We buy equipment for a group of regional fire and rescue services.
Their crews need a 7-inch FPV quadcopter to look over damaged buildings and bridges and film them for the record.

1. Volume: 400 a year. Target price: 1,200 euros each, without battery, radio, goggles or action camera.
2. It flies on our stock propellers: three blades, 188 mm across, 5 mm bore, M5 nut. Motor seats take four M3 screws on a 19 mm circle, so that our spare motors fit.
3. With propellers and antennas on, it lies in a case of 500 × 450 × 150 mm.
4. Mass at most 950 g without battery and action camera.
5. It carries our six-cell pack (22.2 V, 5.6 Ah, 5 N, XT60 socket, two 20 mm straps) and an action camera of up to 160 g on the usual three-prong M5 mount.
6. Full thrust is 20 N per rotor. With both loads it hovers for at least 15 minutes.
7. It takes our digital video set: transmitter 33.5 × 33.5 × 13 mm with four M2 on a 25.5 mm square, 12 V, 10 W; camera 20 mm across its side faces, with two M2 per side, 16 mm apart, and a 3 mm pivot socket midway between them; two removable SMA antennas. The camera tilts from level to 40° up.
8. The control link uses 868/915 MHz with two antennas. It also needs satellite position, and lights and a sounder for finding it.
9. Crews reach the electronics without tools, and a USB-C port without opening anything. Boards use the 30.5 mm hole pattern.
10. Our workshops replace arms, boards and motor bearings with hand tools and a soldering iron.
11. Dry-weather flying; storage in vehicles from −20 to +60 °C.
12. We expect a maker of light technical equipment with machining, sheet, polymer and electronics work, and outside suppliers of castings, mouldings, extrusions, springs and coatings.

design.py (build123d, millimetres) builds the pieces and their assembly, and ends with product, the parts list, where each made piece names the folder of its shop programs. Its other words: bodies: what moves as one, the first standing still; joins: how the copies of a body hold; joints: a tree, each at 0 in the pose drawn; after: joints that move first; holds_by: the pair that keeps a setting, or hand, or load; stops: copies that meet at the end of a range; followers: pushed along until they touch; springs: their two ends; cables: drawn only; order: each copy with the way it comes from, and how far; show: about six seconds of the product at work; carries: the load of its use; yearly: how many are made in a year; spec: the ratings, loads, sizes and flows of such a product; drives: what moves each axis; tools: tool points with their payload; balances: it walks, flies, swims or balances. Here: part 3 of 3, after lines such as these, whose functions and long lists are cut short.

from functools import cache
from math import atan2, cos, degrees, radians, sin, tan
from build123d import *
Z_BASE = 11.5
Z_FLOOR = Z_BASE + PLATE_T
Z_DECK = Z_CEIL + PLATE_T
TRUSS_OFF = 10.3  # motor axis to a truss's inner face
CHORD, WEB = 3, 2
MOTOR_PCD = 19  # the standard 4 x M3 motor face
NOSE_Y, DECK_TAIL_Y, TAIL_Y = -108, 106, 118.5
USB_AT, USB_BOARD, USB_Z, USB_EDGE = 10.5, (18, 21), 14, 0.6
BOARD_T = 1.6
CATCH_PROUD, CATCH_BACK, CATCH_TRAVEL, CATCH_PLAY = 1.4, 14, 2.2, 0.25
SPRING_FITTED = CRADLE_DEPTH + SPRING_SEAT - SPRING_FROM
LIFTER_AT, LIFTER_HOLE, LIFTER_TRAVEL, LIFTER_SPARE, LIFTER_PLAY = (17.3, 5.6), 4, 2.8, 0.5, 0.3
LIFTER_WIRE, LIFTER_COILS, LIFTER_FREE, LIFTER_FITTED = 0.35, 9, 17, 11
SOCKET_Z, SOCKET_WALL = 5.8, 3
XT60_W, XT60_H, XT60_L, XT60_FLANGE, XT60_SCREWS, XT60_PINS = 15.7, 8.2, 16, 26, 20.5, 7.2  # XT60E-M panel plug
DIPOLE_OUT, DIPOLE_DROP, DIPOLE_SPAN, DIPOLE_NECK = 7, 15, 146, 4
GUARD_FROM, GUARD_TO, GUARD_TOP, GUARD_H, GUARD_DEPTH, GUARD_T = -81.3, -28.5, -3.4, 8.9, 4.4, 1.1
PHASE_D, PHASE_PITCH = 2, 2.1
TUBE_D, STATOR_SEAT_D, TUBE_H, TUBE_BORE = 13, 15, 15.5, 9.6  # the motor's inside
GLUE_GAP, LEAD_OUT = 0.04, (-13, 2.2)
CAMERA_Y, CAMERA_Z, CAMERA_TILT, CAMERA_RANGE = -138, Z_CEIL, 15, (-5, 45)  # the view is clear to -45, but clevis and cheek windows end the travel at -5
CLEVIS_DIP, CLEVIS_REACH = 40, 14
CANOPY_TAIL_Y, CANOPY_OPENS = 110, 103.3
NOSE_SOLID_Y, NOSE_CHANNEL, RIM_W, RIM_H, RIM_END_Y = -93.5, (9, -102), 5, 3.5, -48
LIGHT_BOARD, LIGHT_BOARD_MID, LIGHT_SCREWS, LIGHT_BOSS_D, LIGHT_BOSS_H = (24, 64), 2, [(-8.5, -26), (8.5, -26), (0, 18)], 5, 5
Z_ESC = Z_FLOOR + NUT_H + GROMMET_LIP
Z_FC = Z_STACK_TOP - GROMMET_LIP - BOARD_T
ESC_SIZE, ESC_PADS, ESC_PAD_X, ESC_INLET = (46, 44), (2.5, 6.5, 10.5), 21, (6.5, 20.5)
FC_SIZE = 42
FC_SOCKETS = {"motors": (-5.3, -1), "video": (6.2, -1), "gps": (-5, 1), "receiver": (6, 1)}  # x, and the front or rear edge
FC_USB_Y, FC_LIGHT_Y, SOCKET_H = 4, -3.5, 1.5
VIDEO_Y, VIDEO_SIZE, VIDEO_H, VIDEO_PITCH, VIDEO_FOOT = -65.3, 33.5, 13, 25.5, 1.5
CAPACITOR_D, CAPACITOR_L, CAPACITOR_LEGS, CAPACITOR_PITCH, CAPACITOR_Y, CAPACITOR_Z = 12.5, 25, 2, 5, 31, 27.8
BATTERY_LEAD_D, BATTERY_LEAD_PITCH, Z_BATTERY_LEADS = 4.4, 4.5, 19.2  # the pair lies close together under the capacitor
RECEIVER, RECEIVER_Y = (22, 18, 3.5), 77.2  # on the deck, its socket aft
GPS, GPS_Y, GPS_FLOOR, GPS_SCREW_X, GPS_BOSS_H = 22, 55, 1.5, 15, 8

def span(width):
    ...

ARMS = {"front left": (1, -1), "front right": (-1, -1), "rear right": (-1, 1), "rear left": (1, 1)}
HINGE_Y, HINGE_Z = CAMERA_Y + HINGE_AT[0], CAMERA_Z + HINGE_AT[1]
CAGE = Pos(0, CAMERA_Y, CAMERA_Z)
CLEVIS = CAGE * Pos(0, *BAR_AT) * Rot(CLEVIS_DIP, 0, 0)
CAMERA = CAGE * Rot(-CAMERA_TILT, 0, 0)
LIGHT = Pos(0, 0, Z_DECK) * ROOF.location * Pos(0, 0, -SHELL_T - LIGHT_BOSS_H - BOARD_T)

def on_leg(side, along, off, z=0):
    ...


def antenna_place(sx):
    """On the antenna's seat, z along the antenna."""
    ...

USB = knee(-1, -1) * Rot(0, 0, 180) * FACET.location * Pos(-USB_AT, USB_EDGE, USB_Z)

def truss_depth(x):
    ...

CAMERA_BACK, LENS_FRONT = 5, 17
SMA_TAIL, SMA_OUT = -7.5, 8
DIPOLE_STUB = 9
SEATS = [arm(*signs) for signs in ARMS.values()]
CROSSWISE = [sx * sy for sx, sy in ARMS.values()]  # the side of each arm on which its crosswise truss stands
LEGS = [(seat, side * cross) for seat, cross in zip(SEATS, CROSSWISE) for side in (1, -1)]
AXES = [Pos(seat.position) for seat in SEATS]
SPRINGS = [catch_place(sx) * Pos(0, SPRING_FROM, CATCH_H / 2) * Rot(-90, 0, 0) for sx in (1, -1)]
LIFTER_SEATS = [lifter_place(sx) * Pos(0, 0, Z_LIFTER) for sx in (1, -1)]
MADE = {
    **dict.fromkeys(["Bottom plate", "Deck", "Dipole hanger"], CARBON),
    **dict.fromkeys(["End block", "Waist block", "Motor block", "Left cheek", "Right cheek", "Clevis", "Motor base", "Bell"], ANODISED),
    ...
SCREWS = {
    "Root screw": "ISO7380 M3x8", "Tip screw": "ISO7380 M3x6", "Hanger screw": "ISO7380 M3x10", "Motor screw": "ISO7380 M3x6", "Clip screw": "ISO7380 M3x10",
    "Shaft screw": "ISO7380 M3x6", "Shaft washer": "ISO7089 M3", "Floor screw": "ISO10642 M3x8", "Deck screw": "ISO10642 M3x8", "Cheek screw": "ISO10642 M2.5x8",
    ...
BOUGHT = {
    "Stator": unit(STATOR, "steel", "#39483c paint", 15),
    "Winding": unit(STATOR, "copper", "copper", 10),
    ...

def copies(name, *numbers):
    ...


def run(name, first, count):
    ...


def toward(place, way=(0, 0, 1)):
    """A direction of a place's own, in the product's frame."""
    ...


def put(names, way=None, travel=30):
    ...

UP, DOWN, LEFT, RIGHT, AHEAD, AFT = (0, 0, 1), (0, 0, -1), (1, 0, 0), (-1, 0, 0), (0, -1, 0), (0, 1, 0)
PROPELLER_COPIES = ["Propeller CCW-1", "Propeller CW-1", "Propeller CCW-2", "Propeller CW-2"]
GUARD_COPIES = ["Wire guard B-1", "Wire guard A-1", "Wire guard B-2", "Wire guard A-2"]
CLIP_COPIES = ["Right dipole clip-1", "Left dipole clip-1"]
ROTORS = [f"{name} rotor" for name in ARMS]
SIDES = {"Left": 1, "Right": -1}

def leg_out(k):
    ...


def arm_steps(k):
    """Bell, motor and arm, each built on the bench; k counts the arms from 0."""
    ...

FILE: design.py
def tail_steps():
    steps = [put(["Tail housing-1"]), put(copies("Tail insert", 1, 2), DOWN)]
    for n, sx in enumerate(SIDES.values(), 1):
        axis = toward(antenna_place(sx))
        steps += [put([f"Antenna socket-{n}"], [-v for v in axis], 35), put([f"Antenna washer-{n}"], axis), put([f"Antenna nut-{n}"], axis)]
    return steps + [{"put": ["Battery plug-1", *copies("Battery pin", 1, 2)], "path": [[0, -3.5, 0], [0, 0, -20]]}, put(copies("Plug screw", 1, 2), AFT)]


# Plug and capacitor get their leads on the bench. The tail comes from aft and feeds its leads through the end block; the capacitor then shuts them in the saddle,
# and all sixteen power leads are soldered to the speed controller from above, before the flight controller covers it.
ORDER = [
    *[group for k in range(len(ARMS)) for group in arm_steps(k)],
    {"group": "tail", "steps": tail_steps()},
    {"group": "cage", "steps": [
        put(["Camera-1", "Camera glass-1"]), put(["Left camera mount-1"], LEFT), put(["Right camera mount-1"], RIGHT), put(copies("Camera screw", 1, 2), LEFT), put(copies("Camera screw", 3, 4), RIGHT),
        put(["Left cheek-1"], LEFT), put(["Clevis-1"], RIGHT), put(copies("Clevis screw", 1, 2), LEFT), put(["Right cheek-1"], RIGHT), put(copies("Clevis screw", 3, 4), RIGHT)]},
    {"group": "speed controller", "steps": [put(["Speed controller-1"]), put(run("Grommet", 1, 4), UP)]},
    {"group": "flight controller", "steps": [put(["Flight controller-1"]), put(run("Grommet", 5, 4), DOWN)]},
    {"group": "deck", "steps": [put(["Deck-1"]), put(["GPS cradle-1"], UP), put(copies("GPS screw", 1, 2), DOWN), put(["GPS-1"], UP)]},
    {"group": "USB wall", "steps": [put(["Front right wall-1"]), put(["USB board-1"], UP), put(copies("USB screw", 1, 2), UP)]},
    {"group": "canopy", "steps": [put(["Canopy-1"]), *[put(names, toward(LIGHT, DOWN)) for names in (copies("Lens", 1, 2), ["Light board-1"], run("Light screw", 1, 3))]]},
    *[{"group": f"catch {n}", "steps": [put([f"Catch-{n}"]), put([f"Catch spring-{n}"], toward(at))]} for n, at in enumerate(SPRINGS, 1)],
    put(["Bottom plate-1"]), put(run("Stack screw", 1, 4), DOWN), put(run("Stack nut", 1, 4), UP),
    put(copies("End block", 1, 2) + copies("Waist block", 1, 2), UP), put(run("Floor screw", 1, 8), DOWN), put(["Cable grommet-1"], AFT, 12),
    *[step for k in range(len(ARMS)) for step in (put([f"@arm {k + 1}"], UP, 40), *[put(run("Root screw", 2 * i + 1, 2), leg_out(i), 12) for i in (2 * k, 2 * k + 1)])],
    put(["Video unit-1"], UP), put(run("Video screw", 1, 4), DOWN), put(["Capacitor saddle-1"], UP), put(["@speed controller"], UP),
    put(["@tail"], AFT), put(copies("Tail screw", 1, 2), DOWN), put(["Capacitor-1"], UP), put(["@flight controller"], UP), put(run("Stack lock nut", 1, 4), UP),
    put(["Front left wall-1", "Rear left wall-1", "Rear right wall-1"], UP), put(["@USB wall"], UP), put(["@catch 1"], UP), put(["@catch 2"], UP),
    put(copies("Lifter spring", 1, 2), UP), put(copies("Lifter", 1, 2), UP),
    put(["@deck"], UP), put(run("Deck screw", 1, 8), UP), put(["Receiver-1"], UP),
    put(["@cage"], AHEAD), put(copies("Cheek screw", 1, 3), DOWN), put(copies("Cheek screw", 2, 4), UP),
    {**put(["@canopy"], UP, 40), "aside": {f"Catch-{n}": toward(at, (0, 0, CATCH_TRAVEL)) for n, at in enumerate(SPRINGS, 1)}},
    put(["Hinge screw-1"], LEFT), put(["Hinge screw-2"], RIGHT),
    *[put([f"Antenna plug-{n}", f"Antenna-{n}"], toward(antenna_place(sx))) for n, sx in enumerate(SIDES.values(), 1)],
    put(["Battery pad-1"], DOWN), put(PROPELLER_COPIES, UP), put(run("Propeller nut", 1, 4), UP),
]


def cable(d, finish, *corners, last="frame", carried=2):
    """Straight runs between the corners, joined by bends of a little over three diameters' radius; the body last carries so many points of its end."""
    points = [Vector(p.position if isinstance(p, Location) else p) for p in corners]
    ways = [(b - a).normalized() for a, b in zip(points, points[1:])]
    through = [(points[0], ways[0])]
    for corner, before, after in zip(points[1:], ways, ways[1:]):
        reach = max(3.3 * d * tan(radians(before.get_angle(after)) / 2), d)
        through += [(corner - before * reach, before), (corner + after * reach, after)]
    through.append((points[-1], ways[-1]))
    return {"d": d, "finish": f"{finish} rubber", "through": [[last if k >= len(through) - carried else "frame", list(p), list(way)] for k, (p, way) in enumerate(through)]}


def harness(apart, *corners, **end):
    """Supply and return side by side; the signal wires lie with them"""
    points = [Vector(p.position if isinstance(p, Location) else p) for p in corners]
    return [cable(1.1, colour, *[p + Vector(apart) * off for p in points], **end) for colour, off in zip(("black", "red"), span(1.2))]


def phase_lead(k, phase):
    """From the winding, through the wire guard and the waist, to a pad of the speed controller."""
    (sx, sy), seat, side = list(ARMS.values())[k], SEATS[k], -CROSSWISE[k]
    y, z = side * (1 - phase) * PHASE_PITCH, GUARD_TOP - GUARD_H / 2 + (1 - phase) * PHASE_PITCH
    along = [seat * Pos(on_leg(side, x, off, z)) for x, off in ((-23.5, TRUSS_OFF - 2), (-85, TRUSS_OFF - 2), (-98.5, 2.6), (-107, 2.6))]
    pad = [(sx * x, sy * ESC_PADS[phase], Z_ESC + BOARD_T + 1.1) for x in (31, ESC_PAD_X + 1.8)]
    return cable(PHASE_D, "black", seat * Pos(LEAD_OUT[0], y, LEAD_OUT[1]), seat * Pos(-20.5 - 1.6 * phase, y, LEAD_OUT[1]), *along, *pad)


def dipole_lead(k):
    sx, (seat, side) = list(ARMS.values())[k][0], LEGS[2 * k]
    chord = [seat * Pos(on_leg(side, x, TRUSS_OFF - 1, CHORD / 2 - truss_depth(x))) for x in (-86, -28)]
    feed = [seat * Pos(x, 0, -DIPOLE_DROP) for x in (-12, DIPOLE_OUT - DIPOLE_STUB)]
    return cable(1.1, "black", (sx * 8.5, RECEIVER_Y - 6, Z_DECK + 2.2), (sx * 8.5, RECEIVER_Y - 2, Z_DECK + 2.2), (sx * 14.3, 80, Z_DECK + 2.2),
                 (sx * 14.3, 80, Z_FLOOR + 2.2), (sx * 16.5, 85.2, Z_FLOOR + 2.2), (sx * 21, 87.8, Z_FLOOR + 2.2), *chord, *feed)


def from_socket(name, out):
    x, edge = FC_SOCKETS[name]
    return [(x, edge * (FC_SIZE / 2 + d), Z_SOCKETS) for d in (0, out)]


Z_SOCKETS, Z_BATTERY, Z_INLET = Z_FC + BOARD_T + SOCKET_H, Z_FLOOR + SOCKET_Z, Z_ESC + BOARD_T + 1
PLUS_MINUS = ((1, "red"), (-1, "black"))
VIDEO_FRONT, VIDEO_REAR = (VIDEO_Y + y for y in span(VIDEO_SIZE))
# Supply rails
#   22.2 V, 25.2 V when charged (the owner's six-cell pack, on the XT60 plug): about 15 A in hover, by a close pair of 12 AWG leads to the speed controller.
#   A motor bears 30 A, and 50 A in a manoeuvre; the flight controller measures their sum and holds it to the plug's 60 A. Only a heating test of the plug can allow a burst above that.
#   The capacitor hangs on two bent silicone leads, so the stack moves freely on its grommets. There is no fuse yet; the positive lead needs one, and its rating follows from the plug's heating test.
#   12 V 1 A, from a converter on the flight controller, behind its surge diode: the video unit (0.85 A).
#   5 V 1 A, from the second converter: lights, buzzer and compass.
#   4.6 V 0.5 A, through one diode from the 5 V rail and one from USB, which so reaches nothing else: receiver, satellite receiver, and 3.3 V 0.3 A for processor and sensors.
# Loads and signals
#   Each motor: one 55 A bridge of the speed controller, three 18 AWG leads. No brake or encoder: it brakes and commutates by back EMF.
#   Speed controller: four throttle lines, current sense and battery voltage, on the eight-wire harness.
#   Video unit, receiver and satellite receiver: a serial port each. Camera: its coaxial harness to the video unit.
#   Lights, buzzer and compass: six wires to the light board, whose front end holds the compass 100 mm from the battery leads. USB board: four wires.
#   At the flight controller the lights' plug has seven ways, so it does not enter the video unit's six-way 12 V socket.
#   Stop: the radio's arming switch or a lost link shuts all four bridges; pulling the battery plug isolates.
# Each grey cable is a bundle of wires with a keyed plug at both ends, and the dipoles' leads are tied along the trusses
CABLES = [
    *[phase_lead(k, phase) for k in range(len(ARMS)) for phase in range(3)],
    *[cable(BATTERY_LEAD_D, colour, (sx * XT60_PINS / 2, TAIL_Y - XT60_L, Z_BATTERY),
            *[(sx * BATTERY_LEAD_PITCH / 2, y, z) for y, z in ((94, Z_BATTERY + 0.9), (78, Z_BATTERY + 0.9), (59, Z_BATTERY_LEADS), (CAPACITOR_Y, Z_BATTERY_LEADS))], (sx * 4, ESC_SIZE[1] / 2, Z_INLET))
      for sx, colour in PLUS_MINUS],
    *[cable(1.3, colour, *[(sx * CAPACITOR_PITCH / 2, CAPACITOR_Y - d, CAPACITOR_Z) for d in (0, 3.2)], *[(sx * 8.5, ESC_SIZE[1] / 2 + d, Z_INLET + 1.8) for d in (3.2, 0)]) for sx, colour in PLUS_MINUS],
    cable(1.1, "grey", *from_socket("motors", 7), *[(FC_SOCKETS["motors"][0], -ESC_SIZE[1] / 2 - d, Z_ESC + BOARD_T + SOCKET_H) for d in (6, 0)]),
    cable(1.6, "grey", *from_socket("video", 7), (0, VIDEO_REAR + 7, Z_FLOOR + 10.5), (0, VIDEO_REAR - 1, Z_FLOOR + 10.5)),
    cable(1.6, "grey", *from_socket("gps", 6), (-2, 39, Z_DECK + GPS_FLOOR + 2), (-2, GPS_Y - GPS / 2, Z_DECK + GPS_FLOOR + 2)),
    # along the floor, up through the deck's left slot and round to the receiver's rear edge
    *harness((0.7, 0, -0.7), *from_socket("receiver", 4), (13, 35, 26), (13, 45, 17.2), (9, 51, 16.9), (9, 83.2, 16.9), (14.3, 83.2, 25), (14.3, 83.2, Z_DECK + 2.4),
             (14.3, 92, Z_DECK + 2.4), (-7.5, 92, Z_DECK + 2.4), (-7.5, RECEIVER_Y + RECEIVER[1] / 2, Z_DECK + 2.4)),
    cable(1.2, "grey", (-FC_SIZE / 2, FC_USB_Y, Z_SOCKETS), (-28, FC_USB_Y, Z_SOCKETS), (-28, -7, Z_SOCKETS + 1), *[USB * Pos(0, USB_BOARD[1] + d, BOARD_T + SOCKET_H) for d in (5.5, 0)]),
    # the lights' harness has a loop of 25 mm under the deck, which the opening canopy draws out
    *harness((0.8, 0, 0.6), (FC_SIZE / 2, FC_LIGHT_Y, Z_SOCKETS), (27, FC_LIGHT_Y, Z_SOCKETS), (27, -28, 31), (15, -66, 31.7), (5, -44, 31.7), (-3, -62, 35), (0, -78, Z_DECK + 1.7),
             (0, NOSE_CHANNEL[1] + 2.5, Z_DECK + 1.4), *[LIGHT * Pos(0, LIGHT_BOARD_MID - LIGHT_BOARD[1] / 2 - d, BOARD_T + SOCKET_H) for d in (8, 0)], last="canopy", carried=5),
    cable(1.8, "black", (0, VIDEO_FRONT, 26), (0, -100, 26), (0, -113, 20), *[CAMERA * Pos(0, CAMERA_BACK + d, 0) for d in (9, 0)], last="camera"),
    # the antennas' leads pass beside the stack, under the phase leads
    *[cable(1.2, "black", (sx * 10, VIDEO_REAR, 27.5), (sx * 10, -44, 27.5), (sx * 26, -26, 17.5), (sx * 26, 36, 17.5), (sx * 7, 61, 22.3), (sx * 6, 77, 22.5), (sx * 3.2, 82, 26), (sx * 3.2, 96, 26),
            *[antenna_place(sx) * Pos(0, 0, SMA_TAIL - d) for d in (3, 0)]) for sx in SIDES.values()],
    *[dipole_lead(k) for k in (2, 3)],
]

TORQUE_PER_AMP, RATED_AMPS, PEAK_AMPS, TOP_RPM, FULL_THRUST = 0.0068, 30, 50, 1400 * 22.2, 20
BATTERY_WEIGHT, ACTION_CAMERA_KG, FULL_CLIMB = 5, 0.16, 5.5  # newtons, kilograms, and times gravity
SPIN = (1, -1, 1, -1)
CLEAR_OF_CANOPY = {ROTORS[0]: 40, ROTORS[1]: -40}
PRESSED = {"left catch": CATCH_TRAVEL, "right catch": CATCH_TRAVEL}
LIFTS = ["left lifter", "right lifter"]
TILT = [CAMERA_TILT - tilt for tilt in CAMERA_RANGE[::-1]]

product = {
    "name": "7-inch FPV quadcopter",
    "yearly": 400,
    "pieces": {
        **{name: {"folder": name.lower().replace(" ", "_"), "material": material, "finish": finish} for name, (material, finish) in MADE.items()},
        **{name: {"bought": size, "finish": "blackened steel"} for name, size in SCREWS.items()},
        **BOUGHT,
    },
    "bodies": {
        "frame": ["Bottom plate-1"],
        **{rotor: [f"{name}-{n}" for name in ("Bell", "Magnet ring", "Motor shaft", "Preload ring", "Shaft washer", "Shaft screw", "Propeller nut")] + run("Bearing inner ring", 2 * n - 1, 2) + [PROPELLER_COPIES[n - 1]]
           for n, rotor in enumerate(ROTORS, 1)},
        "camera": ["Camera-1", "Camera glass-1", *run("Camera screw", 1, 4)],
        "canopy": ["Canopy-1", "Light board-1", *copies("Lens", 1, 2), *run("Light screw", 1, 3)],
        "left catch": ["Catch-1"],
        "right catch": ["Catch-2"],
        **{name: [f"Lifter-{n}"] for n, name in enumerate(LIFTS, 1)},
    },
    "joins": [
        *[[f"{a}-{n}", f"{b}-{n}", how] for n in range(1, 5) for a, b, how in (("Stator", "Motor base", "glue"), ("Magnet ring", "Bell", "glue"), ("Motor shaft", "Bell", "press"))],
        # thread locker: every other screw into metal has it too
        *[[f"Shaft screw-{n}", f"Motor shaft-{n}", "glue"] for n in range(1, 5)],
        # the outer rings slide in with a weak retaining compound, so that a hand puller draws them cold
        *[[f"Bearing outer ring-{i + 1}", f"Motor base-{i // 2 + 1}", "glue"] for i in range(8)],
        *[[f"{side} camera mount-1", f"{side} cheek-1", "press"] for side in SIDES],
        *[[guard, f"Truss-{2 * n}", "snap"] for n, guard in enumerate(GUARD_COPIES, 1)],
        *[[f"Dipole-{n}", clip, "press"] for n, clip in enumerate(CLIP_COPIES, 1)],
        # knurled, and melted into their holes
        *[[insert, "Tail housing-1", "press"] for insert in copies("Tail insert", 1, 2)],
        *[[lens, "Canopy-1", "glue"] for lens in copies("Lens", 1, 2)], ["Camera glass-1", "Camera-1", "glue"],
        # on double-sided tape, which peels off for a change
        ["Battery pad-1", "Bottom plate-1", "glue"], ["Receiver-1", "Deck-1", "glue"], ["GPS-1", "GPS cradle-1", "glue"], ["Capacitor saddle-1", "Bottom plate-1", "glue"],
        ["Capacitor-1", "Capacitor saddle-1", "glue"],
    ],
    "joints": [
        *[{"name": rotor, "type": "hinge", "on": "frame", "moves": rotor, "at": list((axis * Pos(0, 0, TUBE_H / 2)).position), "axis": list(UP)} for rotor, axis in zip(ROTORS, AXES)],
        # all four screws clamp the tilt; the action camera brings its own thumb screw and turns in the clevis
        {"name": "camera tilt", "type": "hinge", "on": "frame", "moves": "camera", "at": list(CAGE.position), "axis": list(LEFT), "range": TILT, "holds_by": ["Camera screw-1", "Left camera mount-1"]},
        *[{"name": name, "type": "slide", "on": "frame", "moves": name, "at": list(at.position), "axis": toward(at), "range": [0, CATCH_TRAVEL]} for name, at in zip(PRESSED, SPRINGS)],
        *[{"name": name, "type": "slide", "on": "frame", "moves": name, "at": list(at.position), "axis": list(UP), "range": [-LIFTER_SPARE, LIFTER_TRAVEL]} for name, at in zip(LIFTS, LIFTER_SEATS)],
        {"name": "canopy", "type": "hinge", "on": "frame", "moves": "canopy", "at": [0, HINGE_Y, HINGE_Z], "axis": list(LEFT), "range": [0, CANOPY_OPENS], "after": {**PRESSED, **CLEAR_OF_CANOPY}, "holds_by": "hand"},
    ],
    "stops": [
        *[{"joint": "camera tilt", "at": at, "between": ["Camera screw-1", "Left camera mount-1"]} for at in TILT],
        *[{"joint": name, "at": at, "between": [f"Catch-{n}", f"Rear {name.split()[0]} wall-1"]} for n, name in enumerate(PRESSED, 1) for at in (0, CATCH_TRAVEL)],
        *[{"joint": name, "at": at, "between": [f"Lifter-{n}", stop]} for n, name in enumerate(LIFTS, 1)
          for at, stop in ((-LIFTER_SPARE, f"Rear {name.split()[0]} wall-1"), (LIFTER_TRAVEL, "Deck-1"))],
        {"joint": "canopy", "at": 0, "between": ["Canopy-1", "Deck-1"]},
        {"joint": "canopy", "at": CANOPY_OPENS, "between": ["Canopy-1", "Deck-1"]},
    ],
    "springs": [{"copy": f"Catch spring-{n}", "from": [name, list(at.position)], "to": ["frame", list((at * Pos(0, 0, SPRING_FITTED)).position)]} for n, (name, at) in enumerate(zip(PRESSED, SPRINGS), 1)]
    + [{"copy": f"Lifter spring-{n}", "from": ["frame", list((at * Pos(0, 0, -LIFTER_FITTED)).position)], "to": [name, list(at.position)]} for n, (name, at) in enumerate(zip(LIFTS, LIFTER_SEATS), 1)],
    "followers": [{"joint": name, "between": [f"Lifter-{n}", "Canopy-1"], "toward": 1} for n, name in enumerate(LIFTS, 1)],
    "drives": [{"joint": rotor, "by": [f"Stator-{n}", f"Magnet ring-{n}"], "rated": TORQUE_PER_AMP * RATED_AMPS, "peak": TORQUE_PER_AMP * PEAK_AMPS, "speed": 6 * TOP_RPM} for n, rotor in enumerate(ROTORS, 1)],
    "tools": [{"on": "Clevis-1", "at": list((CLEVIS * Pos(0, -CLEVIS_REACH, 0)).position), "payload_kg": ACTION_CAMERA_KG}],
    "balances": True,
    "cables": CABLES,
    "order": ORDER,
    "show": [
        {"move": {**PRESSED, **CLEAR_OF_CANOPY}, "seconds": 0.3},
        {"move": {"canopy": 60}, "seconds": 0.8},
        {"move": {"canopy": 0}, "seconds": 0.7},
        {"move": {**dict.fromkeys(PRESSED, 0), "camera tilt": TILT[0] + 5}, "seconds": 0.6},
        {"light": True, "move": {rotor: 360 * way for rotor, way in zip(ROTORS, SPIN)}, "seconds": 1},
        {"move": {rotor: 3600 * way for rotor, way in zip(ROTORS, SPIN)}, "seconds": 3, "steady": True},
    ],
    "carries": [{"on": ["Bottom plate-1"], "newtons": BATTERY_WEIGHT}],
    "spec": {"grams": 824, "volts": 22.2, "mates": [["Clevis-1", "M5"], ["Motor block-1", f"PCD {MOTOR_PCD}"]],
             "loads": [{"on": block_copy, "newtons": FULL_THRUST, "way": list(UP)} for block_copy in run("Motor block", 1, 4)]
             + [{"on": "Bottom plate-1", "newtons": FULL_CLIMB * BATTERY_WEIGHT, "way": list(DOWN), "at": [0, 20, Z_BASE]},
                {"on": "Clevis-1", "newtons": FULL_CLIMB * 10 * ACTION_CAMERA_KG, "way": list(DOWN)}]},
}
